## Background
Harbour services, dive contractors and fish farms need to inspect structures under water and recover lost items without sending a diver. They need a small tethered underwater vehicle (ROV) with a camera, lights and a gripping arm. It is flown from an existing console through an existing tether.

## Goals
- Work at 100 m in fresh and sea water, with a proof test at 15 bar.
- Run ahead at 1 m/s, turn on the spot and hold depth.
- Carry 10 kg hooked in the gripper while the tether hauls the vehicle up.
- Close around ropes and bars up to 30 mm, and open to 120 mm at the tips.
- Keep its grip when power fails.
- Let the pilot see straight ahead and down to the gripper's working point.
- Float up slowly without power, and be trimmable level in both waters.

## Constraints
- At most 25 kg, and 950 × 550 × 450 mm for its transport case. It must stand unaided on a deck.
- The console gives isolated 380 V DC: 900 W running, 1,200 W in short peaks.
- The tether ends in an eight-pole wet-mate plug, whose bulkhead socket has an M16 × 1.5 thread. Its cores are two for power, one earth, RS-485 with ground, and a video pair.
- The tether's separate strain hook may pull with 1,000 N. Lifting by hand counts as twice the vehicle's weight.
- A leak in any outside unit must not reach the main electronics, and such a unit must be replaceable on its own.
- 60 vehicles a year, at a works cost below €9,000 without console and tether.
- The maker is a small subsea equipment firm with machining, assembly and a pressure tank. Nearby suppliers offer castings, mouldings, extrusions, printing, forging, sheet work, welding, coating and circuit boards.

The designer's answer:

## What 100 m and 25 kg fix
Water presses with 1.0 MPa at depth and 1.5 MPa in the proof test. A vehicle that floats displaces its own weight, so 25 kg allows at most 25 litres. A cylinder 200 mm across and 526 long takes 16.5 litres and leaves room for what hangs outside. The whole comes to 22.5 litres and 22.3 kg, which is 2 N light in fresh water.

The other loads are 100 N at the jaws, 1,000 N at the tow eye and 440 N at the handle.

## Choosing the layout

| Question | Chosen | Alternative | Why it loses |
|---|---|---|---|
| Hull | thick HDPE tube | aluminium tube, 5 mm wall | weighs about 4.4 kg, some 2 kg less, which returns as ballast; mounts must be welded on or pierce it |
| Lift thrusters | half sunk in the hull's sides | clear beside the hull | pod axes at 161 push the drive pods out to 209, so the vehicle is 540 wide before any gap for mounts; the limit is 550 |
| Motors | dry, behind shaft seals | flooded | magnets collect steel grit near wrecks and quays |
| Jaw drive | worm | spur gears and brake | one more part that must work when power fails |
| Propellers | printed | moulded | two tools at about €7,000 each add €230 to each vehicle of the first year |

## A plastic hull that carries everything
The end sections have 18 mm walls. At proof their hoop stress is 2 × 1.5 × 100² / (100² − 82²) = 9 MPa, against a yield of about 25 MPa. Between its joints, and outside the thrusters' beds, the centre section is 22 to 32 thick, so blind thread inserts hold thrusters, saddles and trim weights. Each hull joint has two 5.3 mm O-rings.

The price is at the lift thrusters' beds, where only 77 − 68 = 9 mm of wall remains. Full wall on both sides helps to carry the load past. At proof a strip of the bed takes 1.5 × 77 / 9 = 13 MPa before any bending.

HDPE also holds heat in. A 1,200 W converter that is 94% efficient loses 54 W at full throttle. Through 18 mm of HDPE under its 117 × 61 base that would take about 300 K. The stern cap is therefore aluminium, and its 12 mm plate takes under 1 K. At proof the plate sees 1.24 × 1.5 × (80/12)² = 83 MPa at its middle. The acrylic dome, 5 thick, sees 1.5 × 53 / (2 × 5) = 8 MPa.

## Four equal thrusters
Two thrusters drive, 372 apart, so opposed thrust turns the vehicle. Two lift, leaning 10°. Port and starboard propellers have opposite hands, so their torques cancel.

Each propeller is 107 across with 48 pitch. Held still at 3,000 rpm it should take 0.53 N m and push 60 N, an estimate to be tested. The frameless motor is rated at 0.55 N m and peaks at 0.8. Little is left for seal friction at a standstill; the propeller unloads as the vehicle moves. That friction has to be measured, and the standing throttle cut if the sum passes 0.55.

Two 608 bearings each take thrust in one direction. The shaft's 7 mm seal track runs at 1.1 m/s, so 10 bar gives 11 bar·m/s against the seals' 30.

Each motor lead is potted in a metal penetrator with two O-rings, so a flooded pod stops there. The tether's leads pass a similar block at the stern.

## Jaws that stay shut
A 100:1 gear motor turns a single-start worm between two sectors of 17-tooth wheels, one in each finger. At the current limit, 2.9 N m × 17 × 0.3 efficiency gives 14.8 N m, or about 50 N at each tip, 146 from its pivot. The lead angle is 7°; friction of 0.15 gives about 9°, so at that friction the grip holds.

The fingers are 316. A 100 N load 84 from the pivot bends the blade, about 6 × 11, with under 80 MPa. It also twists the front rod with 100 × 0.198 = 20 N m, which two pinned levers pass into the skids.

There is no wrist: the pilot aims with the vehicle. The working point lies 67° below the camera, so a servo tilts the camera through 180°.

## Level in two waters
The sea adds 5.5 N of lift. Exchanging a plastic blank for a steel plate under the keel takes off 1.5 N, and four exchanges answer it. Twelve small plates on the skids trim pitch and roll.

## Power and leads
380 V passes two 5 A fuses to the converter, then 24 V goes to four motor drivers and a control board. Thruster leads end in plugs behind the bow. Lamp and gripper leads run along the keel, held by cleats, to unlike sockets on the stern cap.

## Making sixty a year
The cost aim rules out moulds and castings. Most pieces are turned, milled or cut from stock, and their shapes follow from that.

| Pieces | Material | Process and what it asks |
|---|---|---|
| Hull sections | HDPE | turned from thick tube; seals on round faces |
| Skids | HDPE | routed from 15 mm sheet; flat outline |
| Nose cone, ducts | acetal | turned |
| Dome | acrylic | turned, polished |
| Stern cap, pods, lamp, tether fitting | aluminium 6061-T6 | mainly turned; bearing seat and thread in one holding |
| Brackets, lugs, saddles | aluminium 6061-T6 | milled from plate |
| Tray, straps, camera mount | aluminium 5052-H32 | laser cut, bent |
| Fingers, jaw head, worm, front rod | stainless steel 316 | milled or turned |
| Worm wheels, thrust ring | phosphor bronze | turned; wheel teeth hobbed |
| Coupling | 42CrMo4 | turned, broached, hardened |
| Propellers | PA12 | sintered from powder, bore reamed |

Motors, drivers, converter, servo, camera, LEDs, glasses, connectors, bearings, seals and anodes are bought.

## Assembly and repair
Thrusters, nose, stern, lamp and gripper are built and sealed on the bench. Hull sections are screwed together from inside, then skids and tools go on. Thrusters are mounted on the empty hull, with their leads laid out of the bow. The stern cap slides in with its tray, the leads are plugged in and the nose closes the hull. For repair the nose comes off, the plugs are pulled, and a thruster or the whole tray comes out.

## Check against the brief
- **100 m, 15 bar:** to be tested; the 9 mm beds, the 3 mm floor under the tether's block in the stern cap and creep of the HDPE are the weak spots, to be worked out first.
- **1 m/s:** to be tested. Drag is about ½ × 1,000 × 0.1 m² × 1² = 50 N, against 120 N of standing thrust. The tether's drag comes on top, and is still to be worked out.
- **Turning, holding depth:** to be tested.
- **10 kg hooked:** to be tested; the weak spot is the 3.5 mm cheek that joins each finger's blade to its pivot. Its bending needs a sum before release, and so does the pull that pries the fingers open when the vehicle hangs nose down from its tow eye. A smooth block that is only pinched slips at about 4 kg (2 × 50 N × 0.4).
- **30 mm closed, 120 mm open:** met, at 36 and about 138.
- **Grip without power:** to be tested; low worm friction is the risk. With the thrust bush's help the sum holds down to about 0.07; if the jaws slip, the worm needs a smaller lead angle.
- **View:** met; 67° down lies within the tilt's 90°.
- **Floating up, trim:** to be tested in a tank.
- **25 kg:** 22.3 kg estimated, 22.9 with the sea's four extra steel plates; to be weighed.
- **Size:** met, 847 × 495 × 404.
- **Standing on deck:** met, also with 10 kg in the jaws. The flat underside of both skids runs to 181 mm ahead of the hull's middle, below their raised toes, so 98 N × 230 mm is less than two thirds of 219 N × 161 mm. If it ended 50 mm further aft, the load would tip the vehicle: 98 N × 280 mm exceeds 219 N × 111 mm. Sideways, with its mass taken at the hull's axis, it stands to atan(75 / 260) = 16°.
- **900 W running:** met with a throttle cap. Full throttle takes 35.3 A × 24 V = 847 W, which needs a converter of at least 94.2% efficiency; at 94% it draws 901 W. The controller therefore ships with a throttle cap for when all four thrusters run on, set in the tank to 31 A on the 24 V side: 31 × 24 / 0.94 = 791 W leaves 109 W for the tether's loss and costs a little thrust. The 43 A limit takes 43 × 24 / 0.94 = 1,098 W; the 1,200 W peak then allows the tether 102 W, or 10 ohms, which the buyer must confirm.
- **Tether plug:** met by its eight-way M16 × 1.5 socket.
- **1,000 N tow:** met straight astern, with 125 N on each of eight M4 screws in the stern cap, or 2 MPa on the HDPE, and of eight M5 inserts at the hull joint; DIN 580 rates the M8 eye at 1.4 kN. Missed sideways, where the eye is rated at about 0.7 kN: it must become an M10, and the pull is then to be tested.
- **440 N lift:** to be tested, at 450 N for the sea's trim.
- **Leaks, replacement:** blocks and plugs provide for both; the blocks are to be tested flooded.
- **€9,000:** not costed. Stock materials, printed propellers and four like thrusters serve it.

design.py (build123d, millimetres) builds the pieces and their assembly, and ends with product, the parts list, where each made piece names the folder of its shop programs. Its other words: bodies: what moves as one, the first standing still; joins: how the copies of a body hold; joints: a tree, each at 0 in the pose drawn; stops: copies that meet at the end of a range; couples: gears, screws, belts and cables; cables: drawn only; order: each copy with the way it comes from, and how far; show: about six seconds of the product at work; yearly: how many are made in a year; spec: the ratings, loads, sizes and flows of such a product; drives: what moves each axis; tools: tool points with their payload; tolerances: datums, sizes and fits that matter, by piece. Part 1 of 5:

FILE: design.py
"""Tethered grabbing ROV: plastic pressure hull, four ducted thrusters, tilting camera, worm-driven pincer."""
import math
from functools import cache
from typing import NamedTuple

from build123d import *


def sin(degrees):
    return math.sin(math.radians(degrees))


def cos(degrees):
    return math.cos(math.radians(degrees))


def polar(r, angle, z=0):
    return Vector(r * cos(angle), r * sin(angle), z)


def spaced(count, first=0):
    return [first + 360 * k / count for k in range(count)]


# ---------------------------------------------------------------- holes and seals
UP, DOWN, SIDES = Vector(0, 0, 1), Vector(0, 0, -1), (-1, 1)
PITCH = {2: 0.4, 3: 0.5, 4: 0.7, 5: 0.8, 6: 1, 8: 1.25, 10: 1.5}  # ISO coarse
CLEAR = {2: 2.4, 3: 3.4, 4: 4.5, 5: 5.5, 6: 6.6, 8: 9}
SINK = {4: 9}  # ISO 10642
GROOVE = {1.5: (1.2, 2), 2: (1.6, 2.7), 3: (2.4, 4), 5.3: (4.25, 6.3)}  # O-ring cord: depth and width for 20% squeeze
SLIP, TIGHT = 0.05, 0.02  # off a spigot's radius; off a dowel's hole
LEAD_IN = (0.7, 1.2)  # of a drilled bore that an O-ring enters: 30 degrees, and wider than the ring
INSERTS = {4: (8, 12), 5: (9, 14), 6: (11, 15)}  # self-tapping thread inserts for soft plastics: outside and length
SHORT_INSERT = 8  # the length of those in the skids


class Bore(NamedTuple):
    """A hole from its mouth: kind is drill, ream, flat (bottomed) or tap; depth is that of the full diameter."""
    at: Vector
    along: Vector
    d: float
    depth: float
    kind: str = "drill"
    tap: float = 0
    pitch: float = 0
    thread: float = 0
    sink: float = 0
    lead_in: bool = False


def drilled(at, along, d, depth, kind="drill", sink=0, lead_in=False):
    return Bore(Vector(at), Vector(along), d, depth, kind, sink=sink, lead_in=lead_in)


def tapped(at, along, size, thread, pitch=0, depth=0):
    pitch = pitch or PITCH[size]
    return Bore(Vector(at), Vector(along), round(size - pitch + 0.01, 1), depth or thread + 3 * pitch, "tap", size, pitch, thread)


class Insert(NamedTuple):
    """A thread insert in a blind hole, sunk that far where the surface is curved."""
    at: Vector
    along: Vector
    size: int
    sunk: float = 0
    length: float = 0

    def holes(self):
        outside, usual = INSERTS[self.size]
        pilot = drilled(self.at, self.along, round(0.8 * outside, 1), self.sunk + (self.length or usual) + 3)
        return [pilot._replace(d=outside + 0.2, depth=self.sunk), pilot] if self.sunk else [pilot]

    def top(self):
        return frame(Vector(self.at) + Vector(self.along) * self.sunk, -Vector(self.along))


def radial(r, angle, z):
    """Mouth and direction of a hole that runs toward the axis."""
    return polar(r, angle, z), -polar(1, angle)


def groove(bore_r, z, cord, way=1, slip=SLIP):
    """Four corners of a spigot's O-ring groove, which starts at z."""
    depth, width = GROOVE[cord]
    return [(bore_r - slip, z), (bore_r - depth, z), (bore_r - depth, z + way * width), (bore_r - slip, z + way * width)]


def in_groove(z, cord, way=1):
    return z + way * GROOVE[cord][1] / 2


def moved_along(points, z, way=1):
    return [(p[0], z + way * p[1], *p[2:]) for p in points]


class Joint(NamedTuple):
    """A fine tube thread behind an O-ring, measured from the shoulder. It engages over twice the thinner wall that it joins."""
    size: float
    pitch: float
    seal_r: float
    cord: float
    seal: float
    length: float
    ring_at: float = 1.5

    def male(self):
        root, start = self.size / 2 - 0.8 * self.pitch, self.seal + 2 * self.pitch
        return [(self.seal_r - SLIP, 0), *groove(self.seal_r, self.ring_at, self.cord), (self.seal_r - SLIP, self.seal), (root, self.seal),
                (root, start), (self.size / 2, start), (self.size / 2, self.length, 0.7 * self.pitch)]

    def female(self, bore_r):
        r, end = self.size / 2, self.length + 1
        return [(self.seal_r, 0, 0.5), (self.seal_r, self.seal + 1), (r, self.seal + 1), (r, end), (r + 0.25, end), (r + 0.25, end + 3), (bore_r, end + 3)]

    def thread(self, male, z, way=1):
        start, end = (self.seal + 2 * self.pitch, self.length) if male else (self.seal + 1, self.length + 1)
        return thread(male, self.size, self.pitch, z + way * start, z + way * end)

    def port(self, at, along, depth, past=1.5):
        """The female half, where it is drilled and tapped; the tap runs that far past the male end."""
        return [drilled(at, along, 2 * self.seal_r, self.seal + 1, "flat", lead_in=True), tapped(at, along, self.size, self.length + past, self.pitch, depth)]

    def ring(self, z, way=1):
        return Pos(0, 0, z + way * in_groove(self.ring_at, self.cord))


def thread(male, d, pitch, start, end):
    ends = [tuple(p) if isinstance(p, (tuple, Vector)) else (0, 0, p) for p in (start, end)]
    return {"male": male, "d": d, "pitch": pitch, "from": ends[0], "to": ends[1]}


POD_JOINT = Joint(42, 1, 21.5, 2, 6.5, 15)
TUBE_JOINT = Joint(30, 1, 15.5, 1.5, 6, 14)
BOSS_JOINT = Joint(20, 1.5, 12, 2, 7, 28)  # through the whole plastic wall
SPOT_JOINT = Joint(8, 1, 6, 1.5, 5, 23)

# ---------------------------------------------------------------- hull; its pieces have z forward, y up, x to port
AXIS_HEIGHT = 260
HULL_R, CENTRE_HALF, BOW_LENGTH, STERN_LENGTH = 100, 129, 146, 122
CENTRE_BORE_R, END_BORE_R = 68, 82
RELIEFS = [(72, -135, -108), (78, -109, -78), (72, 64, 135)]  # radius and ends; they lighten the hull for its trim plates
SPIGOT_R, SPIGOT, SPIGOT_RINGS, HULL_CORD, HULL_SLIP = 88, 30, (4, 15), 5.3, 0.1
FLANGE, JOINT_RING, JOINT_SCREW_R = 12, 4, 76
PLUG, PLUG_RINGS, PLUG_BORE_R, PLUG_STEP, RADIAL_SCREW_IN = 38, (18, 28), 74, 15, 9  # the plugs of nose cone and stern cap
MOUTH_R, MOUTH, MOUTH_TAPER = 83.5, 13, 4  # the plugs' O-rings pass the screw holes unsqueezed, then a 20 degree lead-in
PRY_SLOT, PRY_ANGLES = (10, 14, 3), (-124, -56)  # deep, wide and long; underneath, to lever the plugs out
BOW_SEAM, SEAM, BLIND_SCREW_AT = 15, (1, 0.4), 78  # a turned line behind the bow's screws; its width and depth; a lone screw on top
BOW_ANGLES, STERN_ANGLES = spaced(8, 22.5), spaced(8)
BOW_END, STERN_END = CENTRE_HALF + BOW_LENGTH, CENTRE_HALF + STERN_LENGTH

CONE_START, NOSE_FACE, NOSE_FACE_R, DOME_RING, DOME_SCREW_R = 279, 309, 73, 6, 67
DOME_R, DOME_WALL, DOME_CENTRE, DOME_FLANGE_R, DOME_FLANGE = 53, 5, 322, 61, 5
DOME_SEAL_R, DOME_CORD, NOSE_ROOM_R, NOSE_FLOOR = 54.5, 3, 62, 280
CONE_END = NOSE_FACE - DOME_RING
DOME_SEAT = CONE_END - DOME_FLANGE
CONE_END_R = NOSE_FACE_R + (HULL_R - NOSE_FACE_R) * DOME_RING / (NOSE_FACE - CONE_START)
SPOT_Y, SPOT_SEAT, SPOT_R, SPOT_LENGTH, SPOT_RECESS = 75, 295, 11, 30, 23
SPOT_SEAM, SPOT_BEZEL_R, SPOT_LIP, SPOT_LIP_R, SPOT_WINDOW_R = 15, 11.5, 4, 12, 7
SPOT_GLASS, SPOT_GLASS_AT, SPOT_THREAD, SPOT_CUP = (18, 3), 24.5, 20, (6, 12)
SPOT_LED, SPOT_LEAD_D, SPOT_LEAD_ANGLE, SPOT_LEAD_AT = (13, 9), 2, 50, 267
GASKET, GASKET_FITTED = 1, 0.85  # between a glass and its bezel

HANDLE_D, HANDLE_R, HANDLE_LEG, HANDLE_ANGLE = 12, 75, 15, 50
HANDLE_FOOT_R, HANDLE_SOCKET, HANDLE_PIN, HANDLE_PIN_R = 12, 16, (6, 80), 93
HANDLE_FOOT = HANDLE_R * sin(HANDLE_ANGLE) + HANDLE_LEG * cos(HANDLE_ANGLE)

# The stern cap has z aft from the end of the stern section, y up, x to starboard.
CAP_RIM, CAP_FACE, CAP_FACE_R = 4, 14, 90
CAP_FLOOR, CAP_ROOM_R, EYE_BOSS_R, EYE_BOSS = 2, 68, 15, 10
SCALLOP_D, SCALLOP_ARC, CAP_RELIEF = 20, 20, (80, -5)  # between the cap's screws and behind them: they lighten the stern
GLAND_AT, DEPTH_AT, VENT_AT = [(-10, -52), (10, -52)], (-29, -48), (29, -48)
BRICK, BRICK_HOLES, BRICK_TERMINAL = (116.8, 61, 12.7), (106.7, 50.8), (44, 8, 2)  # full-brick converter
SPACER_AT, SPACER = [(x, y) for x in (-42, 42) for y in (-38, 38)], 50
FUSE_HEIGHT, FUSE_BOX, FUSE_PITCH, EARTH_AT = 41, (40, 20, 12), 11, (-22, 56)  # the holder takes two 6.3 x 32 cartridges
ANODE, ANODE_AT = (30, 10), (-50, 0)
ELBOW_HEIGHT, ELBOW_SIDE, ELBOW_LENGTH, ELBOW_ROLL, ELBOW_POT = 70, 42, 92, -48, 76
ELBOW_NECK, ELBOW_NECK_SIDE = 56, (37, 39)
ELBOW_SCREW, ELBOW_SCREW_SEAT, SEAL_WASHER = (11, 15), 83, 1.3  # from the neck's middle
ELBOW_STUB_R, ELBOW_STUB_ENDS, ELBOW_STUB_RINGS = 14, (-9, 15), (-8, -4.8, 6, 10.5)
ELBOW_WAYS = [(26, 62), (20, 88)]  # bores and their depths: round the stub's plug, and where the leads turn
STUB_CUP, STUB_SOCKET, STUB_PLUG, STUB_DOWEL, STUB_DOWEL_AT = (22.5, -2), (18, 8, 22), 18, (3, 8), 8
TETHER_HOLE, TETHER_WAY, TETHER_OFFSET = 12, 10, 5  # a hole, the bore of its grommet, and how far off the stub's axis it lies
CORE_D, SIGNAL_D, CORE_RING = 2.2, 1.4, 3  # the tether socket's eight leads lie seven round one, 8.2 across
POT_R, POT_LENGTH, POT_BORE_R, LID_R, LID, LID_SCREW_R = 31, 42, 24, 33, 5, 27.5
POT_FLOOR, POT_ROOM, POT_PILOT, POT_SCREW_R, POT_SEAL_R = 4, (28.5, 30), (14, 2), 9.5, 13.5
SOCKET_THREAD, EARTH_TAG, SOCKET_NUT = (16, 1.5), (11, 17, 0.8), (24, 8)  # wet-mate bulkhead socket

# ---------------------------------------------------------------- thruster: z from the cap's tip to the propeller, x outboard
POD_R, POD_CAP_R, POD_TIP_R, POD_CONE, POD_CAP, POD_HEAD, POD_TUBE = 24, 25, 2.5, 19, 28, 60, 160
POD_TAPER, POD_NECK, NECK_R, SPIDER_AT, SPIDER, SPIDER_SEAT_R = 168, 182, 13, 218, 10, 11
POD_SCREW_R, POD_SCREW_ANGLES, WRENCH_R, WRENCH_ANGLES = 21, spaced(6, 30), 12, spaced(3)
WRENCH_SEAT, WRENCH_HOLE = (4, 10), (3, 3)  # a spot face and its floor, and the hole for a pin spanner under it
POD_FLAT, POD_PORT, PLUG_ANGLE, POD_SEAMS, TAIL_SCREW = 23, 42, -45, (71, 112), (174, 40)
POD_ROOM_R, POD_SPIGOT, POD_CAP_RING, POD_LEAD_R = 18, 34.5, 29.5, 15
POD_ROOM_END, HEAD_RINGS, HEAD_SCREW_R, HEAD_SCREW_ANGLES = 61, (63, 68), 15, (-115, -65, 65, 115)
BULKHEAD, STATOR_SEAT_R = (75.2, 81), 17.5  # in the tube: the head is screwed to it, and the two shut the front bearing in
TAIL_ROOM_R, NECK_ROOM, NECK_FLATS, HOOK_HOLE = 17, (18, 210), (24, 204, 216), (5, 3, 132)  # flats and hole take the spanners
POD_ANODE, POD_ANODE_AT, POD_ANODE_SUNK = (12, 4), (175, 180), 0.8  # on the tail's inboard side
PORT_THREAD, PORT_STEM, PORT_SEAT, PORT_SEAT_R, PORT_SEAL_R = (12, 1), 11, 21.5, 10, 8
STATOR_R, STATOR, ROTOR_R, ROTOR = 19, (82, 138), 10.5, (85, 135)  # frameless brushless motor
BEARING_608, POD_BEARINGS, POD_SEAL = (8, 22, 7), (68, 167), (7, 16, 7)
LEAD_SLOT, CAP_HOLLOW = (10.5, 5.3), (29, 17)  # the motor's plug passes the slot
MOTOR_PLUG, MOTOR_SOCKET = (10, 5, 8), (5, 3)  # wide, thick and long; the socket's body and its potted shank
ROTOR_SHIM = 0.5  # chosen at assembly for 0.1 of end float
SHAFT_D, SHAFT, SHAFT_STEP, SLEEVE_R = 8, (66, 266), 252, 5.5
SEAL_TRACK, PROP_SEAT_D, DRIVE_PIN, DRIVE_PIN_AT = (176, 229.5), 6, (2.5, 16), 233
TAIL_END = SPIDER_AT + SPIDER
HUB_R, STRUT, FOOT_WIDTH, FOOT, FOOT_SCREW_ANGLE = 15, 3, 18, 5, 5.5
DUCT, DUCT_R, DUCT_BORE_R = (219, 229, 262), (61, 58), (56.5, 55)
PROP_HUB, PROP_HUB_R, PROP_R, PROP_PITCH, BLADES = (230, 254), 11, 53.5, 48, 4
BLADE_ROWS = [(8, 17, 4.4), (20, 24, 3.8), (32, 31, 3.2), (44, 36, 2.6), (55, 34, 2.2)]  # radius, chord, thickness
STUB_R, STUB_BORE, STUB_FLANGE, STUB_FLATS, STUB_SPIGOT, STUB_RINGS, STUB_PLAY = 8, 8, 8, 18, 22, (10, 16), 0.4
LEAD_D, PHASE_D = 6, 2.4  # a thruster's lead, and each of its three 1.5 mm2 cores
LEAD_EXIT, PLUG_WAY = (6.5, 5), 14  # the narrow end that backs a lead's potting; the bore that its plug passes

LIFT_OFFSET, LIFT_LEAN, LIFT_TANGENT = 101, 10, 102  # from the hull's axis; degrees; from the tip
STRAP_T, STRAP_LENGTH, STRAP_HALF, STRAP_WRAP, STRAP_FLAT, STRAP_SCREW, STRAP_STEP = 2, 68, 46, 72, 3, 39, 26
STRAP_FOOT = POD_R * cos(STRAP_WRAP) - STRAP_FLAT * sin(STRAP_WRAP) - 2 * STRAP_T * (1 - cos(STRAP_WRAP))
PACKER_WIDTH, CLAMP_GAP = 15, 0.6
PACKER_TOP = LIFT_OFFSET + STRAP_FOOT - CLAMP_GAP

DRIVE_Y, DRIVE_TIP, DRIVE_STRUT_ANGLE = 186, 126, -18
BOSS_R, BOSS_SEAT, BOSS_FACE, ARM_R, ARM_FLANGE_R, ARM_FLANGE = 19, 97.5, 114, 11, 14, 4
ARM_X, ARM_LENGTH, ARM_STEP, ARM_PLUGS = DRIVE_TIP - POD_PORT, DRIVE_Y - PORT_SEAT - BOSS_FACE - STUB_PLAY, 23, (38, 14)  # from the pod
LUG_X, LUG_WIDTH, LUG_REACH, LUG_SHELF, LUG_WEB, LUG_FOOT = (-62, 56), 16, 127, 10, 107, -43
LUG_SCREW_Z, BRACKET_SCREW_Y, BRACKET_T = (-22, -36), (112, 121), 8
BAND_X, BAND_WIDTH, BAND_T, BAND_SLOT = (2, 42), 12, 0.7, 5
BRACKET_EDGE = DRIVE_Y - POD_R
BRACKET_OUTLINE = [(-74, 104, 3), (-50, 104, 3), (-50, 124, 8), (-36, 140, 8), (36, 140, 8), (48, 128, 8), (48, 104, 3), (64, 104, 3),
                   (64, BRACKET_EDGE, 3), (-46, BRACKET_EDGE, 8), (-74, 132, 8)]

# ---------------------------------------------------------------- skids; outlines are (x, z, corner radius) from the hull's centre
SKID_Y, SKID_T, SKID_EDGE = 63, 15, 3
ROD_D, ROD_STUD, FRONT_ROD, OTHER_RODS = 14, 29, (215, -167), [(0, -222), (-189, -167)]
PAINTED_ROD_D, PAINTED_TUBE_R = 13.5, 17.8  # coated lengths that the closed clamps pass over
SADDLE_X, SADDLE_T, SADDLE_BOTTOM, SADDLE_SCREW_Y, SKID_SCREW_Z = 120, 16, -112, 20, -91
TOOL_LEAD_D, KEEL_LEAD_Y, CLEAT, CLEAT_SQUEEZE = 5, 8, (28, 8), 0.5  # the lamp's and the gripper's leads are clamped along the keel
LEVER, LEVER_T, ROD_PIN, PEG = 33, 12, (5, 22), (6, 22)  # the levers keep the front rod from turning
SKID_TOP = [(26, -170, 30), (56, -146, 40), (68, -113, 12), (80, -104, 12), (106, -104, 5), (108, -79, 6), (136, -79, 6), (138, -104, 5), (200, -104, 25)]
SKID_OUTLINE = [*SKID_TOP, (230, -124, 20), (240, -168, 25), (224, -236, 25), (189, -AXIS_HEIGHT, 25),
                (-190, -AXIS_HEIGHT, 60), (-232, -240, 40), (-246, -200, 60), (-246, -160, 60), (-232, -124, 40), *[(-x, z, r) for x, z, r in SKID_TOP[::-1]]]
SKID_TRUSS = [[(119, -126, 4), (131, -126, 4), (139, -233, 4), (63, -233, 4)],
              [(84, -126, 4), (101, -126, 4), (59, -208, 4), (60, -170, 10), (72, -152, 10)],
              [(17, -188, 4), (36, -180, 4), (40, -234, 4), (19, -234, 4)]]
SKID_WINDOWS = [*SKID_TRUSS, *[[(-x, z, r) for x, z, r in window] for window in SKID_TRUSS],
                [(153, -125, 4), (199, -125, 4), (160, -207, 4)],
                [(163, -230, 4), (205, -138, 3.2), (212, -141, 3.2), (199, -174, 12), (211, -186, 4), (192, -212, 20)],
                [(-153, -125, 4), (-193, -125, 4), (-158, -192, 4)]]
WEIGHT, KEEL_BLOCK, WEIGHT_SEAT, WEIGHT_SCREW_X, WEIGHT_X = (90, 60, 4), 12, -96, 32, 20  # under the centre of buoyancy
KEEL_GROOVE, KEEL_GROOVE_Y = TOOL_LEAD_D + 1, 11  # for the lamp's and the gripper's leads, in the block that tops the stack
BLANKS, WEIGHTS = 5, 1  # for fresh water; a blank changed for a steel weight trims 1.5 N heavier, and the sea takes five weights
# Pitch and roll are trimmed at four stations inside the skids, of up to six plates each on screws to suit.
PITCH_PLATE, PITCH_PLATES, PITCH_SCREW_X, PITCH_AT = (60, 18, 4), 3, 18, (172, -115)  # a plate weighs 0.28 N in water

# ---------------------------------------------------------------- lamp: z along the beam, y up, from the middle of its clamp
LAMP_DIP, LAMP_RISE, TUBE_R, TUBE_BORE_R = 15, 34, 18, 14.5
LAMP_BACK, LAMP_NECK, LAMP_HEAD, LAMP_R, LAMP_SEAM, LAMP_FACE, BEZEL_R, BEZEL_BORE_R = -13, 16, 25, 30, 39, 60, 31, 22
LAMP_WALL, LAMP_ROOM_R, LAMP_GLASS_AT, LAMP_GLASS, LAMP_LED, LAMP_THREAD = (20, 28), 22, 49, (54, 6), (28, 2), 56
BEZEL_PIN_R = 27.5
LAMP_PAD, LAMP_SLEEVE_R, SLEEVE_FLANGE = 0.5, 19.5, (21, 2)
PINCH_SLIT, PINCH_EARS, PINCH_SCREW_X = 3, (31.5, -9.5, 6.5), 27  # on the port side; the ears' reach, bottom and top
END_CAP, CLAMP_R, EYE_R, LAMP_CLAMP, FORK, CLAMP_CORNER = 10, 22, 11, 22, (12.2, 20), 3.1

# ---------------------------------------------------------------- gripper: z forward from the finger pivots, y up
GRIPPER_DROP, GRIPPER_DIP, GRIPPER_REACH = 34, 3, 114  # under the front rod; degrees; from the clamp to the pivots
PIVOT_Y, CLAMP_LENGTH, CLAMP_NECK = 19, 32, 11
HEAD_BACK, HEAD_COLLAR, HEAD_STEP, HEAD_NOSE, HEAD_HALF, HEAD_BLANK_R = -33, -28, -18, 22, (16, 14), 29.5
HEAD_PLAN = [(TUBE_R, HEAD_COLLAR, 0), (25, -5, 3), (25, 4, 3), (9, HEAD_NOSE, 0)]
SLOT_HALF, SLOT_BACK, POST_HALF, POST_BACK, SLOT_CORNER = 8.1, -21, 8.7, 13, 3.1
GRIPPER_BACK = -170
BEARING_698, WORM_BEARING_AT, WORM_SEAL, WORM_SEALS = (8, 19, 6), -55, (10, 18, 5), (-33, -28)
THRUST_RING, THRUST_WASHER = 6, (8.04, 14, 1.2)  # the ring's length; a spring-hard DIN 988 supporting ring
MOUNT_THREAD, BOSS_END, MOUNT_BACK, MOUNT_FLOOR, MOTOR, MOTOR_SCREW_R = 24, -59, -88, 3, (28, 65), 8.5
COUPLING, COUPLING_R, COUPLING_SCREWS = (-82.5, -57), 8, (-75, -63)
MOTOR_SHAFT_R, SHAFT_FLAT, TANG, WORM_NECK = 3, 2.5, 6, 7  # the motor's D; across the worm's two flats; its thread's run-out
MODULE, TEETH, WORM_D, WORM_CUT, WORM_ENDS, BACKLASH = 1.5, 17, 12.3, (-11, 11.5), (-67, 21), 0.25
WORM_SHIM = 0.5  # chosen at assembly for 0.05 of end float
LEAD_ANGLE = math.degrees(math.asin(MODULE / WORM_D))
LEAD = math.pi * MODULE / cos(LEAD_ANGLE)
MOUNT_FRONT = HEAD_BACK - TUBE_JOINT.length
# A finger has x forward from its pivot, y outward and z up.
ROOT_R, ROOT_HALF, CHEEK_R, CHEEK_AT, FINGER_TOP = 18, 8, 12.3, 4.5, 3
WHEEL_RIM_R, WHEEL_HUB_R, WHEEL_POCKET_R, DOWEL_R, DOWEL_D, PIN_D, BUSH_D = 14.7, 10.5, 15, 7.3, 4, 6, 8
FINGER_INSIDE = [(8, -7.5, 0), (46, 0.5, 150), (81, 7.5, 45), (114, -6.5, 50), (135, -7.7, 24), (146, -3.5, 0)]
FINGER_OUTSIDE = [(146, -0.5, 0), (135, -3, 24), (115, -2, 46), (82, 12.5, 50), (46, 6.5, 150), (8, 0, 0)]
RIB_START, RIB_STEP, RIB_DEPTH, RIB_D, RIB_LEVELS, RIB_CUTTER = 28, 4, 0.6, 2, (-5, -1), 20
JAW_RANGE = (-5, 25)  # from tip on tip to heel on post

# ---------------------------------------------------------------- camera: x forward, y to port, z up, from the tilt axis
CAMERA_DIP, SHEET_T = 6, 2
YOKE_HALF, YOKE_ARM, YOKE_TIP, YOKE_TONGUE, YOKE_SCREW = 25, 14, 14, (12, 60), 55
YOKE_BASE = NOSE_FLOOR - DOME_CENTRE
CRADLE_HALF, CRADLE_BACK, CRADLE_ARM, HORN_SCREW, CAMERA_SCREW = 15.5, -10, 11, 6, 6
SERVO, SERVO_BACK, SERVO_TOP, SERVO_SCREWS = (23, 12, 24), -17, 18, (-20, 9)  # micro servo
CAMERA_BODY, LENS_R, LENS_TIP, LENS_SPACING = (24, 22, 38), 7, 42, 19

# ---------------------------------------------------------------- electronics tray, in the hull's frame
DISC_T, DISC_R, TRAY_TOP, TRAY_HALF, TRAY_FLANGE, TRAY_FRONT = 3, CENTRE_BORE_R - 0.5, -14, 50, -33, 150
TRAY_BACK = -STERN_END - CAP_FLOOR + SPACER + DISC_T
TRAY_SCREWS = [(-26, -26), (26, -26)]
TRAY_RIM = 12  # of sheet under each board, round a window
DISC_WINDOW = [(-52, -8, 4), (52, -8, 4), (50, 26, 4), (31, 26, 4), (24, 54, 4), (-24, 54, 4), (-31, 26, 4), (-50, 26, 4)]
PANEL_NOTCHES = [(0, 66, 64, 40), (-68, 7, 40, 34), (68, 7, 40, 34)]  # middle and size; the tray slides past the thrusters' leads
THRUSTER_SOCKET, SOCKET_HEIGHT, NOSE_SOCKET, NOSE_SOCKET_HEIGHT, PLUG_LENGTH, SOCKET_TAIL = (14, 9, 10), 10, (30, 12, 10), 35, 14, 5
PROBE_SOCKET, PROBE_SOCKET_Y = (10, 9, 10), -36
BOARD_T, STANDOFF, BOARD_INSET, EAR, CLINCH_HOLE = 1.6, 8, 5, 7, 4.2
CONTROL_BOARD, CONTROL_X, POWER_BOARD, POWER_X = (104, 90), -142, (64, 90), -52
BOARD_AT = TRAY_TOP - SHEET_T + STANDOFF
DRIVER_BOX, DRIVER_X, DRIVER_Y = (44, 22, 18), 34, (-36, -12, 12, 36)
COMPASS_BOX, COMPASS_AT, BALUN_BOX, BALUN_AT = (22, 20, 8), (124, -32), (26, 20, 14), (124, 32)
DRIER_BOX, DRIER_AT, PROBE_BOX, PROBE_HEIGHT = (40, 56, 17), (85, 0), (24, 10, 5), -75  # the probes end 2 above the bilge
CAPACITOR_BOX, CAPACITOR_HEIGHT, CAPACITOR_LEADS = (32, 16, 16), -42, (5, 22)  # behind the disc; its leads' pitch and their height over the cap
# Sockets on the boards, from each board's middle.
CONTROL_SOCKETS = {"tether": (-44, 0), "lamp": (-38, -18), "gripper": (-38, 18), "depth": (-36, 32), "leak": (-36, -32), "bow leak": (-25, -38),
                   "supply": (43, -28), "camera": (20, 38), "servo": (3, 38), "spot 1": (-12, -38), "spot 2": (-12, 38), "compass": (20, -38),
                   **{f"driver {k + 1}": (45, y) for k, y in enumerate((-13, -2, 9, 20))}}
POWER_SOCKETS = {"plus": (-24, -26), "minus": (-24, -10), "control": (-23, 14), **{f"driver {k + 1}": (22, y) for k, y in enumerate((-28, -10, 10, 28))}}


# ---------------------------------------------------------------- sketches and cutters
def chamfered(points):
    """Corners (r, z) or (r, z, chamfer) with the chamfers cut."""
    out = []
    for before, here, after in zip([points[-1], *points], points, [*points[1:], points[0]]):
        at = Vector(*here[:2])
        ways = [(Vector(*p[:2]) - at).normalized() * here[2] for p in (before, after)] if len(here) > 2 else [Vector()]
        out += [((at + way).X, (at + way).Y) for way in ways]
    return out


def section(points):
    """The half section of a turned piece."""
    return Face(Wire.make_polygon([(r, 0, z) for r, z in chamfered(points)]))


def rounded(points, closed=True):
    """A wire through corners (x, y) or (x, y, radius)."""
    corners = []
    for before, here, after in zip([points[-1], *points], points, [*points[1:], points[0]]):
        at, radius = Vector(*here[:2]), here[2] if len(here) > 2 else 0
        a, b = ((Vector(*p[:2]) - at).normalized() for p in (before, after))
        half = a.get_angle(b) / 2
        reach = radius * cos(half) / sin(half) if radius else 0
        corners.append([at + a * reach, at + (a + b).normalized() * (radius / sin(half) - radius), at + b * reach] if radius else [at])
    arcs = [Edge.make_three_point_arc(*c) for c in corners if len(c) > 1]
    lines = [Edge.make_line(a[-1], b[0]) for a, b in zip(corners, corners[1:] + corners[:closed]) if (a[-1] - b[0]).length > 1e-6]
    return Wire(arcs + lines)


def outline(points):
    face = Face(rounded(points))
    return face if face.normal_at().Z > 0 else -face


def cutters(holes):
    """The room that holes take; threads stand at their major diameter."""
    solids = []
    for h in holes:
        r, point = h.d / 2, 0 if h.kind == "flat" else 0.3 * h.d
        wide, deep = LEAD_IN if h.lead_in else [max(0, h.sink / 2 - r)] * 2
        mouth = [(h.tap / 2, 0), (h.tap / 2, h.thread), (r, h.thread)] if h.tap else [(r + wide, 0), (r, deep)]
        corners = list(dict.fromkeys([(0, 0), *mouth, (r, h.depth), (0, h.depth + point)]))
        solids.append(Solid.revolve(Plane(h.at, z_dir=h.along) * section(corners), 360, Axis(h.at, h.along)))
    return solids


def frame(at, z, x=None):
    return Location(Plane(Vector(at), x_dir=x, z_dir=Vector(z)))


def seated(holes, back=0):
    """Where screws sit: at the mouths of holes, or that far before them."""
    return [frame(h.at - h.along * back, -h.along) for h in holes]


def inside(parents, places):
    return [parent * place for parent in parents for place in places]


def point(place, *at):
    return (place * Pos(*at)).position


def way(place, *along):
    return point(place, *along) - place.position


# ---------------------------------------------------------------- frames
HULL = Pos(0, 0, AXIS_HEIGHT) * Rot(0, 0, -90)  # its own x is forward and its y to port
FORWARD, AFT = frame((0, 0, 0), (1, 0, 0), (0, 1, 0)), frame((0, 0, 0), (-1, 0, 0), (0, -1, 0))
ABEAM = frame((0, 0, 0), (0, -1, 0), (1, 0, 0))  # x forward, y up, z to starboard
CENTRE = HULL * FORWARD
ENDS = [HULL * end * Pos(0, 0, CENTRE_HALF) for end in (FORWARD, AFT)]
STERN = HULL * AFT * Pos(0, 0, STERN_END)
ELBOW_ON_CAP = Pos(0, ELBOW_HEIGHT, CAP_FACE) * Rot(0, 0, ELBOW_ROLL)
ELBOW = STERN * ELBOW_ON_CAP
POT_ON_ELBOW = frame((ELBOW_SIDE / 2, 0, ELBOW_POT), (1, 0, 0), (0, 1, 0))
POT = ELBOW * POT_ON_ELBOW
SPOTS = [CENTRE * Pos(side * SPOT_Y, 0, SPOT_SEAT) for side in SIDES]
LIFTS = [HULL * frame((0, 0, 0), (0, side * sin(LIFT_LEAN), -cos(LIFT_LEAN)), (0, side * cos(LIFT_LEAN), sin(LIFT_LEAN))) * Pos(LIFT_OFFSET, 0, -LIFT_TANGENT) for side in SIDES]
DRIVES = [HULL * frame((DRIVE_TIP, side * DRIVE_Y, 0), (-1, 0, 0), (0, side, 0)) for side in SIDES]
PODS, POD_NAMES = DRIVES + LIFTS, ["starboard drive", "port drive", "starboard lift", "port lift"]
SPIDERS = [pod * Rot(0, 0, turn) for pod, turn in zip(PODS, (DRIVE_STRUT_ANGLE, -DRIVE_STRUT_ANGLE, 0, 0))]
BOSSES = [HULL * frame((ARM_X, 0, 0), (0, side, 0), (0, 0, 1)) for side in SIDES]
BRACKETS = [HULL * Rot(180, 0, 0), HULL]
LUGS = [HULL * Pos(x, 0, 0) * end for end in (AFT, FORWARD) for x in LUG_X]
SADDLES = [HULL * Pos(side * SADDLE_X, 0, 0) * FORWARD for side in SIDES]
SKIDS = [HULL * ABEAM * Pos(0, 0, z) for z in (SKID_Y, -SKID_Y - SKID_T)]
RODS = [HULL * ABEAM * Pos(x, z) for x, z in (FRONT_ROD, *OTHER_RODS)]
LEVERS = [RODS[0] * Rot(0, 0, -GRIPPER_DIP) * Pos(0, 0, -side * (SKID_Y - LEVER_T / 2)) for side in SIDES]
LAMP = HULL * Pos(FRONT_ROD[0], 0, FRONT_ROD[1]) * Rot(0, LAMP_DIP, 0) * Pos(0, 0, LAMP_RISE) * FORWARD
HAND = HULL * Pos(FRONT_ROD[0], 0, FRONT_ROD[1]) * Rot(0, GRIPPER_DIP, 0) * Pos(GRIPPER_REACH, 0, -GRIPPER_DROP)
GRIPPER, GRIPPER_CLAMP = HAND * FORWARD, HAND * FORWARD * Pos(0, 0, -GRIPPER_REACH)
PIVOTS = [HAND * Pos(0, side * PIVOT_Y, 0) for side in SIDES]
YOKE = HULL * Pos(DOME_CENTRE, 0, 0)
CAMERA = YOKE * Rot(0, CAMERA_DIP, 0)
DISC, PANEL = (CENTRE * Pos(0, 0, z) for z in (TRAY_BACK - DISC_T, TRAY_FRONT))
BOARDS = [HULL * Pos(x, 0, BOARD_AT) for x in (CONTROL_X, POWER_X)]


def on_centre(place, at, along):
    """A point and a direction of another frame, as the centre section sees them."""
    local = CENTRE.inverse() * place
    return point(local, *at), way(local, *along)


# ================================================================ hull
HULL_SPIGOT = [(HULL_R, 0, 0.5), (SPIGOT_R - HULL_SLIP, 0), *[p for z in SPIGOT_RINGS for p in groove(SPIGOT_R, z, HULL_CORD, slip=HULL_SLIP)],
               (SPIGOT_R - HULL_SLIP, SPIGOT, 1.5), (CENTRE_BORE_R, SPIGOT, 1)]
CENTRE_SECTION = moved_along(HULL_SPIGOT, -CENTRE_HALF, -1)[::-1] + moved_along(HULL_SPIGOT, CENTRE_HALF)
JOINT_INSERTS = [Insert(*on_centre(end, polar(JOINT_SCREW_R, a, SPIGOT), DOWN), 5) for end in ENDS for a in BOW_ANGLES]
BOSS_PORTS = [h for boss in BOSSES for h in (drilled(*on_centre(boss, (0, 0, HULL_R), DOWN), 2 * BOSS_R + 0.5, HULL_R - BOSS_SEAT, "flat"),
                                             *BOSS_JOINT.port(*on_centre(boss, (0, 0, BOSS_SEAT), DOWN), 38, past=6))]
LUG_INSERTS = [Insert(*on_centre(lug, (HULL_R, z, 0), (-1, 0, 0)), 5, 9) for lug in LUGS for z in LUG_SCREW_Z]
STRAP_SCREWS = [(side * STRAP_SCREW, LIFT_TANGENT + k * STRAP_STEP) for side in SIDES for k in (-1, 0, 1)]
STRAP_INSERTS = [Insert(*on_centre(lift, (HULL_R - LIFT_OFFSET, y, z), (-1, 0, 0)), 4, 5) for lift in LIFTS for y, z in STRAP_SCREWS]
SADDLE_INSERTS = [Insert((y, -HULL_R, x), (0, 1, 0), 6, 3.5) for x in (-SADDLE_X, SADDLE_X) for y in (-SADDLE_SCREW_Y, SADDLE_SCREW_Y)]
WEIGHT_INSERTS = [Insert((0, WEIGHT_SEAT, WEIGHT_X + side * WEIGHT_SCREW_X), (0, 1, 0), 6) for side in SIDES]
INSERT_HOLES = [h for insert in JOINT_INSERTS + LUG_INSERTS + STRAP_INSERTS + SADDLE_INSERTS + WEIGHT_INSERTS for h in insert.holes()]
LIFT_SEAT = PORT_SEAT + STUB_FLANGE + STUB_PLAY  # from the pod's axis
LIFT_PORTS = [drilled(*on_centre(lift, (-start, 0, POD_PORT), (-1, 0, 0)), d, depth, kind, lead_in=kind == "ream") for lift in LIFTS
              for start, d, depth, kind in ((PORT_SEAT, 2 * PORT_SEAT_R + 0.5, LIFT_SEAT - PORT_SEAT, "flat"), (LIFT_SEAT, 2 * STUB_R, STUB_SPIGOT + 1, "ream"),
                                            (LIFT_SEAT, PLUG_WAY, 58, "drill"))]
# The handle's feet stand in blind sockets. Its pins go in from the shoulders, outside the seals, and the end sections shut them in.
HANDLE_SOCKETS = [drilled((0, HULL_R, end * HANDLE_FOOT), (0, -1, 0), 2 * HANDLE_FOOT_R + 0.3, HANDLE_SOCKET, "flat") for end in SIDES]
HANDLE_PIN_HOLES = [drilled((0, HANDLE_PIN_R, end * CENTRE_HALF), DOWN * end, HANDLE_PIN[0] - 0.1, HANDLE_PIN[1] + 1) for end in SIDES]


@cache
def make_centre_section():
    with BuildPart() as part:
        revolve(section(CENTRE_SECTION), Axis.Z)
        for r, start, end in RELIEFS:  # with ramps, over which the tray's panel slides
            revolve(section([(0, start - r), (r, start), (r, end), (0, end + r)]), Axis.Z, mode=Mode.SUBTRACT)
        for lift in LIFTS:  # beds of the lift thrusters
            with Locations(CENTRE.inverse() * lift * Pos(0, 0, LIFT_TANGENT)):
                Cylinder(POD_R, 2 * HULL_R, rotation=(0, 0, 30), mode=Mode.SUBTRACT)
        with BuildSketch(Plane.XZ.offset(-WEIGHT_SEAT)):  # seat of the trim weights
            with Locations((0, WEIGHT_X)):
                Rectangle(HULL_R, WEIGHT[0] + 1)
        extrude(amount=HULL_R + WEIGHT_SEAT + 1, mode=Mode.SUBTRACT)
        add(cutters(INSERT_HOLES), mode=Mode.SUBTRACT)
        for cutter in cutters(BOSS_PORTS + LIFT_PORTS + HANDLE_SOCKETS + HANDLE_PIN_HOLES):
            add(cutter, mode=Mode.SUBTRACT)
    return part.part


def seam(r, z):
    """Four corners of a turned line, in rising order."""
    width, depth = SEAM
    return [(r, z - width / 2), (r - depth, z - width / 2), (r - depth, z + width / 2), (r, z + width / 2)]


def end_section(length, outside=()):
    return [(SPIGOT_R, 0, 1.5), (HULL_R, 0, 0.5), *outside, (HULL_R, length, 0.5), (MOUTH_R, length, 1), (MOUTH_R, length - MOUTH), (END_BORE_R, length - MOUTH - MOUTH_TAPER),
            (END_BORE_R, SPIGOT + FLANGE), (CENTRE_BORE_R, SPIGOT + FLANGE, 1), (CENTRE_BORE_R, SPIGOT, 1), (SPIGOT_R, SPIGOT)]


BOW_SECTION, STERN_SECTION = end_section(BOW_LENGTH, seam(HULL_R, BOW_LENGTH - BOW_SEAM)), end_section(STERN_LENGTH)
BLIND_SCREW_TAP = tapped(*radial(HULL_R, BOW_ANGLES[1], BLIND_SCREW_AT), 3, 8)
FLANGE_HOLES = [drilled(polar(JOINT_SCREW_R, a, SPIGOT), UP, CLEAR[5], FLANGE + 1) for a in BOW_ANGLES]
BOW_HOLES, STERN_HOLES = ([drilled(*radial(HULL_R, a, length - RADIAL_SCREW_IN), CLEAR[4], 20) for a in angles]
                          for length, angles in ((BOW_LENGTH, BOW_ANGLES), (STERN_LENGTH, STERN_ANGLES)))


def turned(points, holes=()):
    """A revolved piece with its holes."""
    with BuildPart() as part:
        revolve(section(points), Axis.Z)
        if holes:
            add(cutters(holes), mode=Mode.SUBTRACT)
    return part.part


def pry_slots():
    with BuildSketch() as plan:
        with Locations([Rot(0, 0, a) * Pos(HULL_R, 0) for a in PRY_ANGLES]):
            RectangleRounded(2 * PRY_SLOT[0], PRY_SLOT[1], 3.1)
    return plan.faces()


def hull_end(points, length, holes):
    with BuildPart() as part:
        add(turned(points, FLANGE_HOLES + holes))
        extrude([Pos(0, 0, length) * face for face in pry_slots()], PRY_SLOT[2], dir=DOWN, mode=Mode.SUBTRACT)
    return part.part


@cache
def make_bow_section():
    return hull_end(BOW_SECTION, BOW_LENGTH, [*BOW_HOLES, BLIND_SCREW_TAP])


@cache
def make_stern_section():
    return hull_end(STERN_SECTION, STERN_LENGTH, STERN_HOLES)


def ears(box, at=(0, 0)):
    return [(at[0] + side * (box[0] + EAR) / 2, at[1]) for side in SIDES]


def probe_taps(thickness):
    return [tapped((*at, 0), UP, 3, thickness + 1.5) for at in ears(PROBE_BOX, (0, PROBE_HEIGHT))]


@cache
def make_joint_ring():
    """Spreads the joint screws' load on the plastic and stiffens the hull; the bow's carries a leak probe"""
    with BuildPart() as part:
        with BuildSketch():
            Circle(END_BORE_R - 0.5)
            Circle(CENTRE_BORE_R + 0.5, mode=Mode.SUBTRACT)
            with PolarLocations(JOINT_SCREW_R, len(BOW_ANGLES), BOW_ANGLES[0]):
                Circle(CLEAR[5] / 2, mode=Mode.SUBTRACT)
        extrude(amount=JOINT_RING)
        add(cutters(probe_taps(JOINT_RING)), mode=Mode.SUBTRACT)
    return part.part


HULL_PLUG = [(PLUG_BORE_R, -PLUG_STEP), (PLUG_BORE_R, -PLUG, 1), (END_BORE_R - HULL_SLIP, -PLUG, 1.5),
             *[p for z in PLUG_RINGS[::-1] for p in groove(END_BORE_R, -z, HULL_CORD, -1, HULL_SLIP)[::-1]],
             (END_BORE_R - HULL_SLIP, -MOUTH - MOUTH_TAPER + 0.5), (MOUTH_R - HULL_SLIP, 0.5 - MOUTH), (MOUTH_R - HULL_SLIP, 0), (HULL_R, 0, 0.5)]
NOSE_SECTION = [(NOSE_ROOM_R, BOW_END - PLUG_STEP, 1), *moved_along(HULL_PLUG, BOW_END), (HULL_R, CONE_START), (CONE_END_R, CONE_END), (DOME_FLANGE_R + 0.2, CONE_END, 0.5),
                (DOME_FLANGE_R + 0.2, DOME_SEAT), (DOME_R - DOME_WALL, DOME_SEAT, 0.5), (DOME_R - DOME_WALL, NOSE_FLOOR, 0.5), (NOSE_ROOM_R, NOSE_FLOOR)]
DOME_TAPS = [tapped(polar(DOME_SCREW_R, a, CONE_END), DOWN, 4, 12) for a in BOW_ANGLES]
SPOT_RECESSES = [drilled((side * SPOT_Y, 0, NOSE_FACE), DOWN, SPOT_RECESS, NOSE_FACE - SPOT_SEAT, "flat") for side in SIDES]
SPOT_PORTS = [h for side in SIDES for h in SPOT_JOINT.port((side * SPOT_Y, 0, SPOT_SEAT), DOWN, SPOT_SEAT - SPOT_LEAD_AT + 2)]
SPOT_LEADS = [(Vector(side * SPOT_Y, 0, SPOT_LEAD_AT), Vector(side * sin(SPOT_LEAD_ANGLE), 0, cos(SPOT_LEAD_ANGLE))) for side in SIDES]
NOSE_HOLES = [*[tapped(*radial(MOUTH_R, a, BOW_END - RADIAL_SCREW_IN), 4, 15) for a in BOW_ANGLES], *[drilled(end - out * 16, out, 5, 15) for end, out in SPOT_LEADS]]
YOKE_TAPS = [tapped((0, side * YOKE_SCREW, NOSE_FLOOR), UP, 3, 9) for side in SIDES]


@cache
def make_nose_cone():
    depth, width = GROOVE[DOME_CORD]
    with BuildPart() as part:
        revolve(section(NOSE_SECTION), Axis.Z)
        with BuildSketch(Plane.XY.offset(DOME_SEAT)):  # groove of the dome's face seal
            Circle(DOME_SEAL_R + width / 2)
            Circle(DOME_SEAL_R - width / 2, mode=Mode.SUBTRACT)
        extrude(amount=-depth, mode=Mode.SUBTRACT)
        for holes in (DOME_TAPS + SPOT_RECESSES + YOKE_TAPS, SPOT_PORTS[::2], SPOT_PORTS[1::2], NOSE_HOLES):
            add(cutters(holes), mode=Mode.SUBTRACT)
    return part.part


@cache
def make_dome():
    with BuildPart() as part:
        with BuildSketch(Plane.XZ):
            with BuildLine():
                rim = [(DOME_R, DOME_CENTRE), (DOME_R, CONE_END), (DOME_FLANGE_R, CONE_END), (DOME_FLANGE_R, DOME_SEAT), (DOME_R - DOME_WALL, DOME_SEAT),
                       (DOME_R - DOME_WALL, DOME_CENTRE)]
                Polyline(rim)
                crowns = [CenterArc((0, DOME_CENTRE), r, 0, 90) for r in (DOME_R, DOME_R - DOME_WALL)]
                Line(crowns[0] @ 1, crowns[1] @ 1)
            make_face()
        revolve(axis=Axis.Z)
    return part.part


DOME_RING_SECTION = [(DOME_R + 0.3, CONE_END, 0.5), (CONE_END_R - 0.5, CONE_END), (CONE_END_R - 0.5, CONE_END + 0.5), (NOSE_FACE_R, NOSE_FACE), (DOME_R + 0.3, NOSE_FACE, 0.5)]
DOME_RING_HOLES = [drilled(polar(DOME_SCREW_R, a, NOSE_FACE), DOWN, CLEAR[4], DOME_RING + 1, sink=SINK[4]) for a in BOW_ANGLES]


@cache
def make_dome_ring():
    return turned(DOME_RING_SECTION, DOME_RING_HOLES + SPOT_RECESSES)


SPOT_FLOOR, SPOT_RING_SEAT = SPOT_GLASS_AT - SPOT_LED[1] - 1, SPOT_GLASS_AT - GROOVE[1.5][0]
SPOT_ROOM_R, SPOT_RING_R, SPOT_THREAD_R = SPOT_LED[0] / 2 + 0.1, SPOT_GLASS[0] / 2 - 1.5, SPOT_THREAD / 2
SPOT_SECTION = [(2, -SPOT_JOINT.length), *moved_along(SPOT_JOINT.male(), 0, -1)[::-1], (SPOT_R, 0, 0.3), (SPOT_R, SPOT_SEAM, 0.3), (SPOT_THREAD_R - 0.8, SPOT_SEAM),
                (SPOT_THREAD_R - 0.8, SPOT_SEAM + 2), (SPOT_THREAD_R, SPOT_SEAM + 2), (SPOT_THREAD_R, SPOT_RING_SEAT, 0.7), (SPOT_RING_R, SPOT_RING_SEAT),
                (SPOT_RING_R, SPOT_GLASS_AT), (SPOT_ROOM_R, SPOT_GLASS_AT), (SPOT_ROOM_R, SPOT_FLOOR), (SPOT_CUP[0] / 2, SPOT_FLOOR),
                (SPOT_CUP[0] / 2, SPOT_FLOOR - SPOT_CUP[1]), (2, SPOT_FLOOR - SPOT_CUP[1])]
SPOT_GASKET_FRONT = SPOT_GLASS_AT + SPOT_GLASS[1] + GASKET_FITTED

SPOT_BEZEL_SECTION = [(SPOT_THREAD_R, SPOT_SEAM), (SPOT_BEZEL_R, SPOT_SEAM, 0.4), (SPOT_BEZEL_R, SPOT_LENGTH - SPOT_LIP), (SPOT_LIP_R, SPOT_LENGTH - SPOT_LIP),
                      (SPOT_LIP_R, SPOT_LENGTH, 1), (SPOT_WINDOW_R, SPOT_LENGTH, 0.5), (SPOT_WINDOW_R, SPOT_GASKET_FRONT), (SPOT_GLASS[0] / 2 + 0.1, SPOT_GASKET_FRONT),
                      (SPOT_GLASS[0] / 2 + 0.1, SPOT_RING_SEAT + 3), (SPOT_THREAD_R + 0.1, SPOT_RING_SEAT + 3), (SPOT_THREAD_R + 0.1, SPOT_RING_SEAT), (SPOT_THREAD_R, SPOT_RING_SEAT)]


@cache
def make_spot_housing():
    """The lead's bared and tinned cores are potted in a cup behind the LED, so a broken glass floods the spot alone."""
    return turned(SPOT_SECTION)


@cache
def make_spot_bezel():
    """Screwed home, it presses the glass onto its O-ring through a gasket."""
    return turned(SPOT_BEZEL_SECTION)


HANDLE_STOCK = 6  # of each leg below its foot, milled off
HANDLE_START, HANDLE_RISE = Vector(0, HULL_R, -HANDLE_FOOT), Vector(0, sin(HANDLE_ANGLE), cos(HANDLE_ANGLE))


@cache
def make_handle():
    start, top = HANDLE_START - HANDLE_RISE * HANDLE_STOCK, HULL_R + HANDLE_FOOT * sin(HANDLE_ANGLE) / cos(HANDLE_ANGLE)
    path = Plane.ZY * rounded([(start.Z, start.Y), (0, top, HANDLE_R), (-start.Z, start.Y)], closed=False)
    with BuildPart() as part:
        with BuildSketch(Plane(start, z_dir=HANDLE_RISE)):
            Circle(HANDLE_D / 2)
        sweep(path=path)
        split(bisect_by=Plane((0, HULL_R, 0), z_dir=(0, 1, 0)))
    return part.part


HANDLE_FOOT_SECTION = [(0, -HANDLE_SOCKET), (HANDLE_FOOT_R, -HANDLE_SOCKET, 1), (HANDLE_FOOT_R, 0, 0.6), (0, 0)]
HANDLE_FOOT_HOLE = drilled(*radial(HANDLE_FOOT_R, 0, HANDLE_PIN_R - HULL_R), HANDLE_PIN[0] + 0.1, 2 * HANDLE_FOOT_R + 1, sink=HANDLE_PIN[0] + 2)


@cache
def make_handle_foot():
    """TIG-welded to the handle."""
    return turned(HANDLE_FOOT_SECTION, [HANDLE_FOOT_HOLE])


# ================================================================ stern
CAP_SECTION = [(0, CAP_FLOOR), (CAP_ROOM_R, CAP_FLOOR), (CAP_ROOM_R, -PLUG_STEP, 1), *HULL_PLUG, (HULL_R, CAP_RIM), (CAP_FACE_R, CAP_FACE),
               (EYE_BOSS_R, CAP_FACE), (EYE_BOSS_R, CAP_FACE + EYE_BOSS, 1), (0, CAP_FACE + EYE_BOSS)]
CAP_PLATE = CAP_FACE - CAP_FLOOR
NECK_X = (ELBOW_SIDE - ELBOW_NECK_SIDE[0]) / 2
STUB_ON_CAP = Pos(point(ELBOW_ON_CAP, NECK_X, 0, 0))
ELBOW_SCREWS = [(NECK_X + x * ELBOW_SCREW[0], y * ELBOW_SCREW[1]) for x in SIDES for y in SIDES]
GLAND_PORTS = [tapped((*at, CAP_FACE), DOWN, 10, CAP_PLATE + 3) for at in (*GLAND_AT, DEPTH_AT, VENT_AT)]
EYE_TAP = tapped((0, 0, CAP_FACE + EYE_BOSS), DOWN, 8, 15, depth=17)
ANODE_TAP = tapped((*ANODE_AT, CAP_FACE), DOWN, 4, 7.5, depth=8.6)  # in a bare spot of the face
STUB_SEAT = drilled(STUB_ON_CAP.position, DOWN, 2 * ELBOW_STUB_R, -ELBOW_STUB_ENDS[0], "flat", lead_in=True)
CAP_OUTER_HOLES = [*GLAND_PORTS, EYE_TAP, ANODE_TAP, *[tapped(point(ELBOW_ON_CAP, *at, 0), DOWN, 4, 8.5, depth=9.6) for at in ELBOW_SCREWS],
                   drilled(point(STUB_ON_CAP, 0, -TETHER_OFFSET, ELBOW_STUB_ENDS[0]), DOWN, TETHER_HOLE, CAP_PLATE + ELBOW_STUB_ENDS[0] + 1),
                   drilled(point(STUB_ON_CAP, 0, STUB_DOWEL_AT, ELBOW_STUB_ENDS[0]), DOWN, STUB_DOWEL[0] + 0.2, CAP_PLATE + ELBOW_STUB_ENDS[0] + 1)]
BRICK_TAPS = [tapped((x * BRICK_HOLES[0] / 2, y * BRICK_HOLES[1] / 2, CAP_FLOOR), UP, 3, 8) for x in SIDES for y in SIDES]
FUSE_TAPS = [tapped((side * (FUSE_BOX[0] + EAR) / 2, FUSE_HEIGHT, CAP_FLOOR), UP, 3, 7) for side in SIDES]
SPACER_TAPS = [tapped((*at, CAP_FLOOR), UP, 4, 7) for at in (*SPACER_AT, EARTH_AT)]
CAP_RADIAL_TAPS = [tapped(*radial(MOUTH_R, a, -RADIAL_SCREW_IN), 4, 10) for a in STERN_ANGLES]
SCALLOP_R, SCALLOP_STARTS = PLUG_BORE_R - SCALLOP_D / 2 - 0.2, [a - SCALLOP_ARC / 2 for a in BOW_ANGLES]


@cache
def make_stern_cap():
    """Closes the hull and carries the converter's heat to the water."""
    with BuildPart() as part:
        revolve(section(CAP_SECTION), Axis.Z)
        with BuildSketch(Plane.XY.offset(CAP_FLOOR)):
            for first in SCALLOP_STARTS:
                SlotArc(Edge.make_circle(SCALLOP_R, start_angle=first, end_angle=first + SCALLOP_ARC), SCALLOP_D)
        extrude(amount=-CAP_FLOOR - PLUG_STEP, mode=Mode.SUBTRACT)
        with BuildSketch(Plane.XY.offset(CAP_FLOOR)):
            Circle(CAP_RELIEF[0])
        extrude(amount=CAP_RELIEF[1] - CAP_FLOOR, mode=Mode.SUBTRACT)
        add(cutters([STUB_SEAT]), mode=Mode.SUBTRACT)
        add(cutters(CAP_OUTER_HOLES + BRICK_TAPS + FUSE_TAPS + SPACER_TAPS + CAP_RADIAL_TAPS), mode=Mode.SUBTRACT)
    return part.part


ELBOW_BORE = drilled((NECK_X, 0, 0), UP, 2 * ELBOW_STUB_R, ELBOW_STUB_ENDS[1] + STUB_PLAY, "flat", lead_in=True)
ELBOW_FOOT_HOLES = [*[drilled((NECK_X, 0, 0), UP, *size, "flat") for size in ELBOW_WAYS], *[drilled((*at, 0), UP, CLEAR[4], 45) for at in ELBOW_SCREWS]]
ELBOW_END_HOLES = [drilled((*at, ELBOW_LENGTH), DOWN, d, depth, kind)
                   for d, depth, kind in ((8, ELBOW_LENGTH - ELBOW_SCREW_SEAT, "flat"), (CLEAR[4], ELBOW_LENGTH - 43, "drill")) for at in ELBOW_SCREWS]
POT_SCREWS = [polar(POT_SCREW_R, a) for a in spaced(4, 45)]
ELBOW_PORT = [drilled(POT_ON_ELBOW.position, (-1, 0, 0), POT_PILOT[0], POT_PILOT[1] + 0.3, "flat"), drilled(POT_ON_ELBOW.position, (-1, 0, 0), TETHER_HOLE, 12),
              *[tapped(point(POT_ON_ELBOW, *at), (-1, 0, 0), 3, 7, depth=8) for at in POT_SCREWS]]
ELBOW_PLUG = tapped((-ELBOW_SIDE / 2, 0, ELBOW_POT), (1, 0, 0), 4, 10, depth=16)


@cache
def make_tether_elbow():
    """Four long screws clamp it to the stern cap, metal on metal: each is stretched 0.08, and a dive 15 K colder takes 0.01 of that."""
    with BuildPart() as part:
        with BuildSketch():
            with Locations((NECK_X, 0)):
                RectangleRounded(*ELBOW_NECK_SIDE, 2)
        extrude(amount=ELBOW_NECK)
        with BuildSketch(Plane.XY.offset(ELBOW_NECK)):
            RectangleRounded(ELBOW_SIDE, ELBOW_SIDE, 2)
        extrude(amount=ELBOW_LENGTH - ELBOW_NECK)
        for cutter in cutters([ELBOW_BORE, *ELBOW_FOOT_HOLES, *ELBOW_END_HOLES, *ELBOW_PORT, ELBOW_PLUG]):
            add(cutter, mode=Mode.SUBTRACT)
        with BuildSketch(Plane(POT_ON_ELBOW)):  # groove of the pot's face seal
            Circle(POT_SEAL_R + GROOVE[2][1] / 2)
            Circle(POT_SEAL_R - GROOVE[2][1] / 2, mode=Mode.SUBTRACT)
        extrude(amount=-GROOVE[2][0], mode=Mode.SUBTRACT)
    return part.part


ELBOW_STUB_SECTION = [(0, ELBOW_STUB_ENDS[0]), (ELBOW_STUB_R - SLIP, ELBOW_STUB_ENDS[0], 0.3), *[p for z in ELBOW_STUB_RINGS for p in groove(ELBOW_STUB_R, z, 1.5)],
                      (ELBOW_STUB_R - SLIP, ELBOW_STUB_ENDS[1], 0.3), (STUB_CUP[0] / 2, ELBOW_STUB_ENDS[1]), (STUB_CUP[0] / 2, STUB_CUP[1]), (0, STUB_CUP[1])]
ELBOW_STUB_HOLES = [drilled((0, -TETHER_OFFSET, ELBOW_STUB_ENDS[0]), UP, TETHER_HOLE, STUB_CUP[1] - ELBOW_STUB_ENDS[0] + 0.5),
                    drilled((0, STUB_DOWEL_AT, ELBOW_STUB_ENDS[0]), UP, STUB_DOWEL[0] - TIGHT, STUB_CUP[1] - ELBOW_STUB_ENDS[0] + 2, "ream")]


@cache
def make_elbow_stub():
    """The hull's water block, with two O-rings in the stern cap and two in the elbow. A socket with solid pins is potted in its cup"""
    return turned(ELBOW_STUB_SECTION, ELBOW_STUB_HOLES)


POT_SECTION = [(TETHER_HOLE / 2, -POT_PILOT[1]), (POT_PILOT[0] / 2 - SLIP, -POT_PILOT[1], 0.3), (POT_PILOT[0] / 2 - SLIP, 0), (POT_R, 0, 1.5), (POT_R, POT_LENGTH, 0.3),
               (POT_BORE_R, POT_LENGTH, 0.8), (POT_BORE_R, POT_FLOOR), (TETHER_HOLE / 2, POT_FLOOR)]
POT_HOLES = [drilled(at + UP * POT_FLOOR, DOWN, CLEAR[3], POT_FLOOR + 0.5) for at in POT_SCREWS]
POT_TAPS = [tapped(polar(LID_SCREW_R, a, POT_LENGTH), DOWN, 3, 8) for a in STERN_ANGLES]
LID_SECTION = [(SOCKET_THREAD[0] / 2, -7), (POT_BORE_R - SLIP, -7, 0.8), *groove(POT_BORE_R, -2, 2, -1)[::-1], (POT_BORE_R - SLIP, 0), (LID_R, 0, 0.3), (LID_R, LID, 0.8),
               (SOCKET_THREAD[0] / 2, LID)]
LID_HOLES = [drilled(polar(LID_SCREW_R, a, LID), DOWN, CLEAR[3], LID + 0.5) for a in STERN_ANGLES]


@cache
def make_tether_pot():
    """Four screws inside its seal hold it on the elbow, so that neither the tether nor its plug can turn it."""
    with BuildPart() as part:
        add(turned(POT_SECTION, POT_TAPS + POT_HOLES))
        with BuildSketch(Plane.XY.offset(POT_FLOOR)):
            Circle(POT_ROOM[0])
        extrude(amount=POT_ROOM[1] - POT_FLOOR, mode=Mode.SUBTRACT)
    return part.part
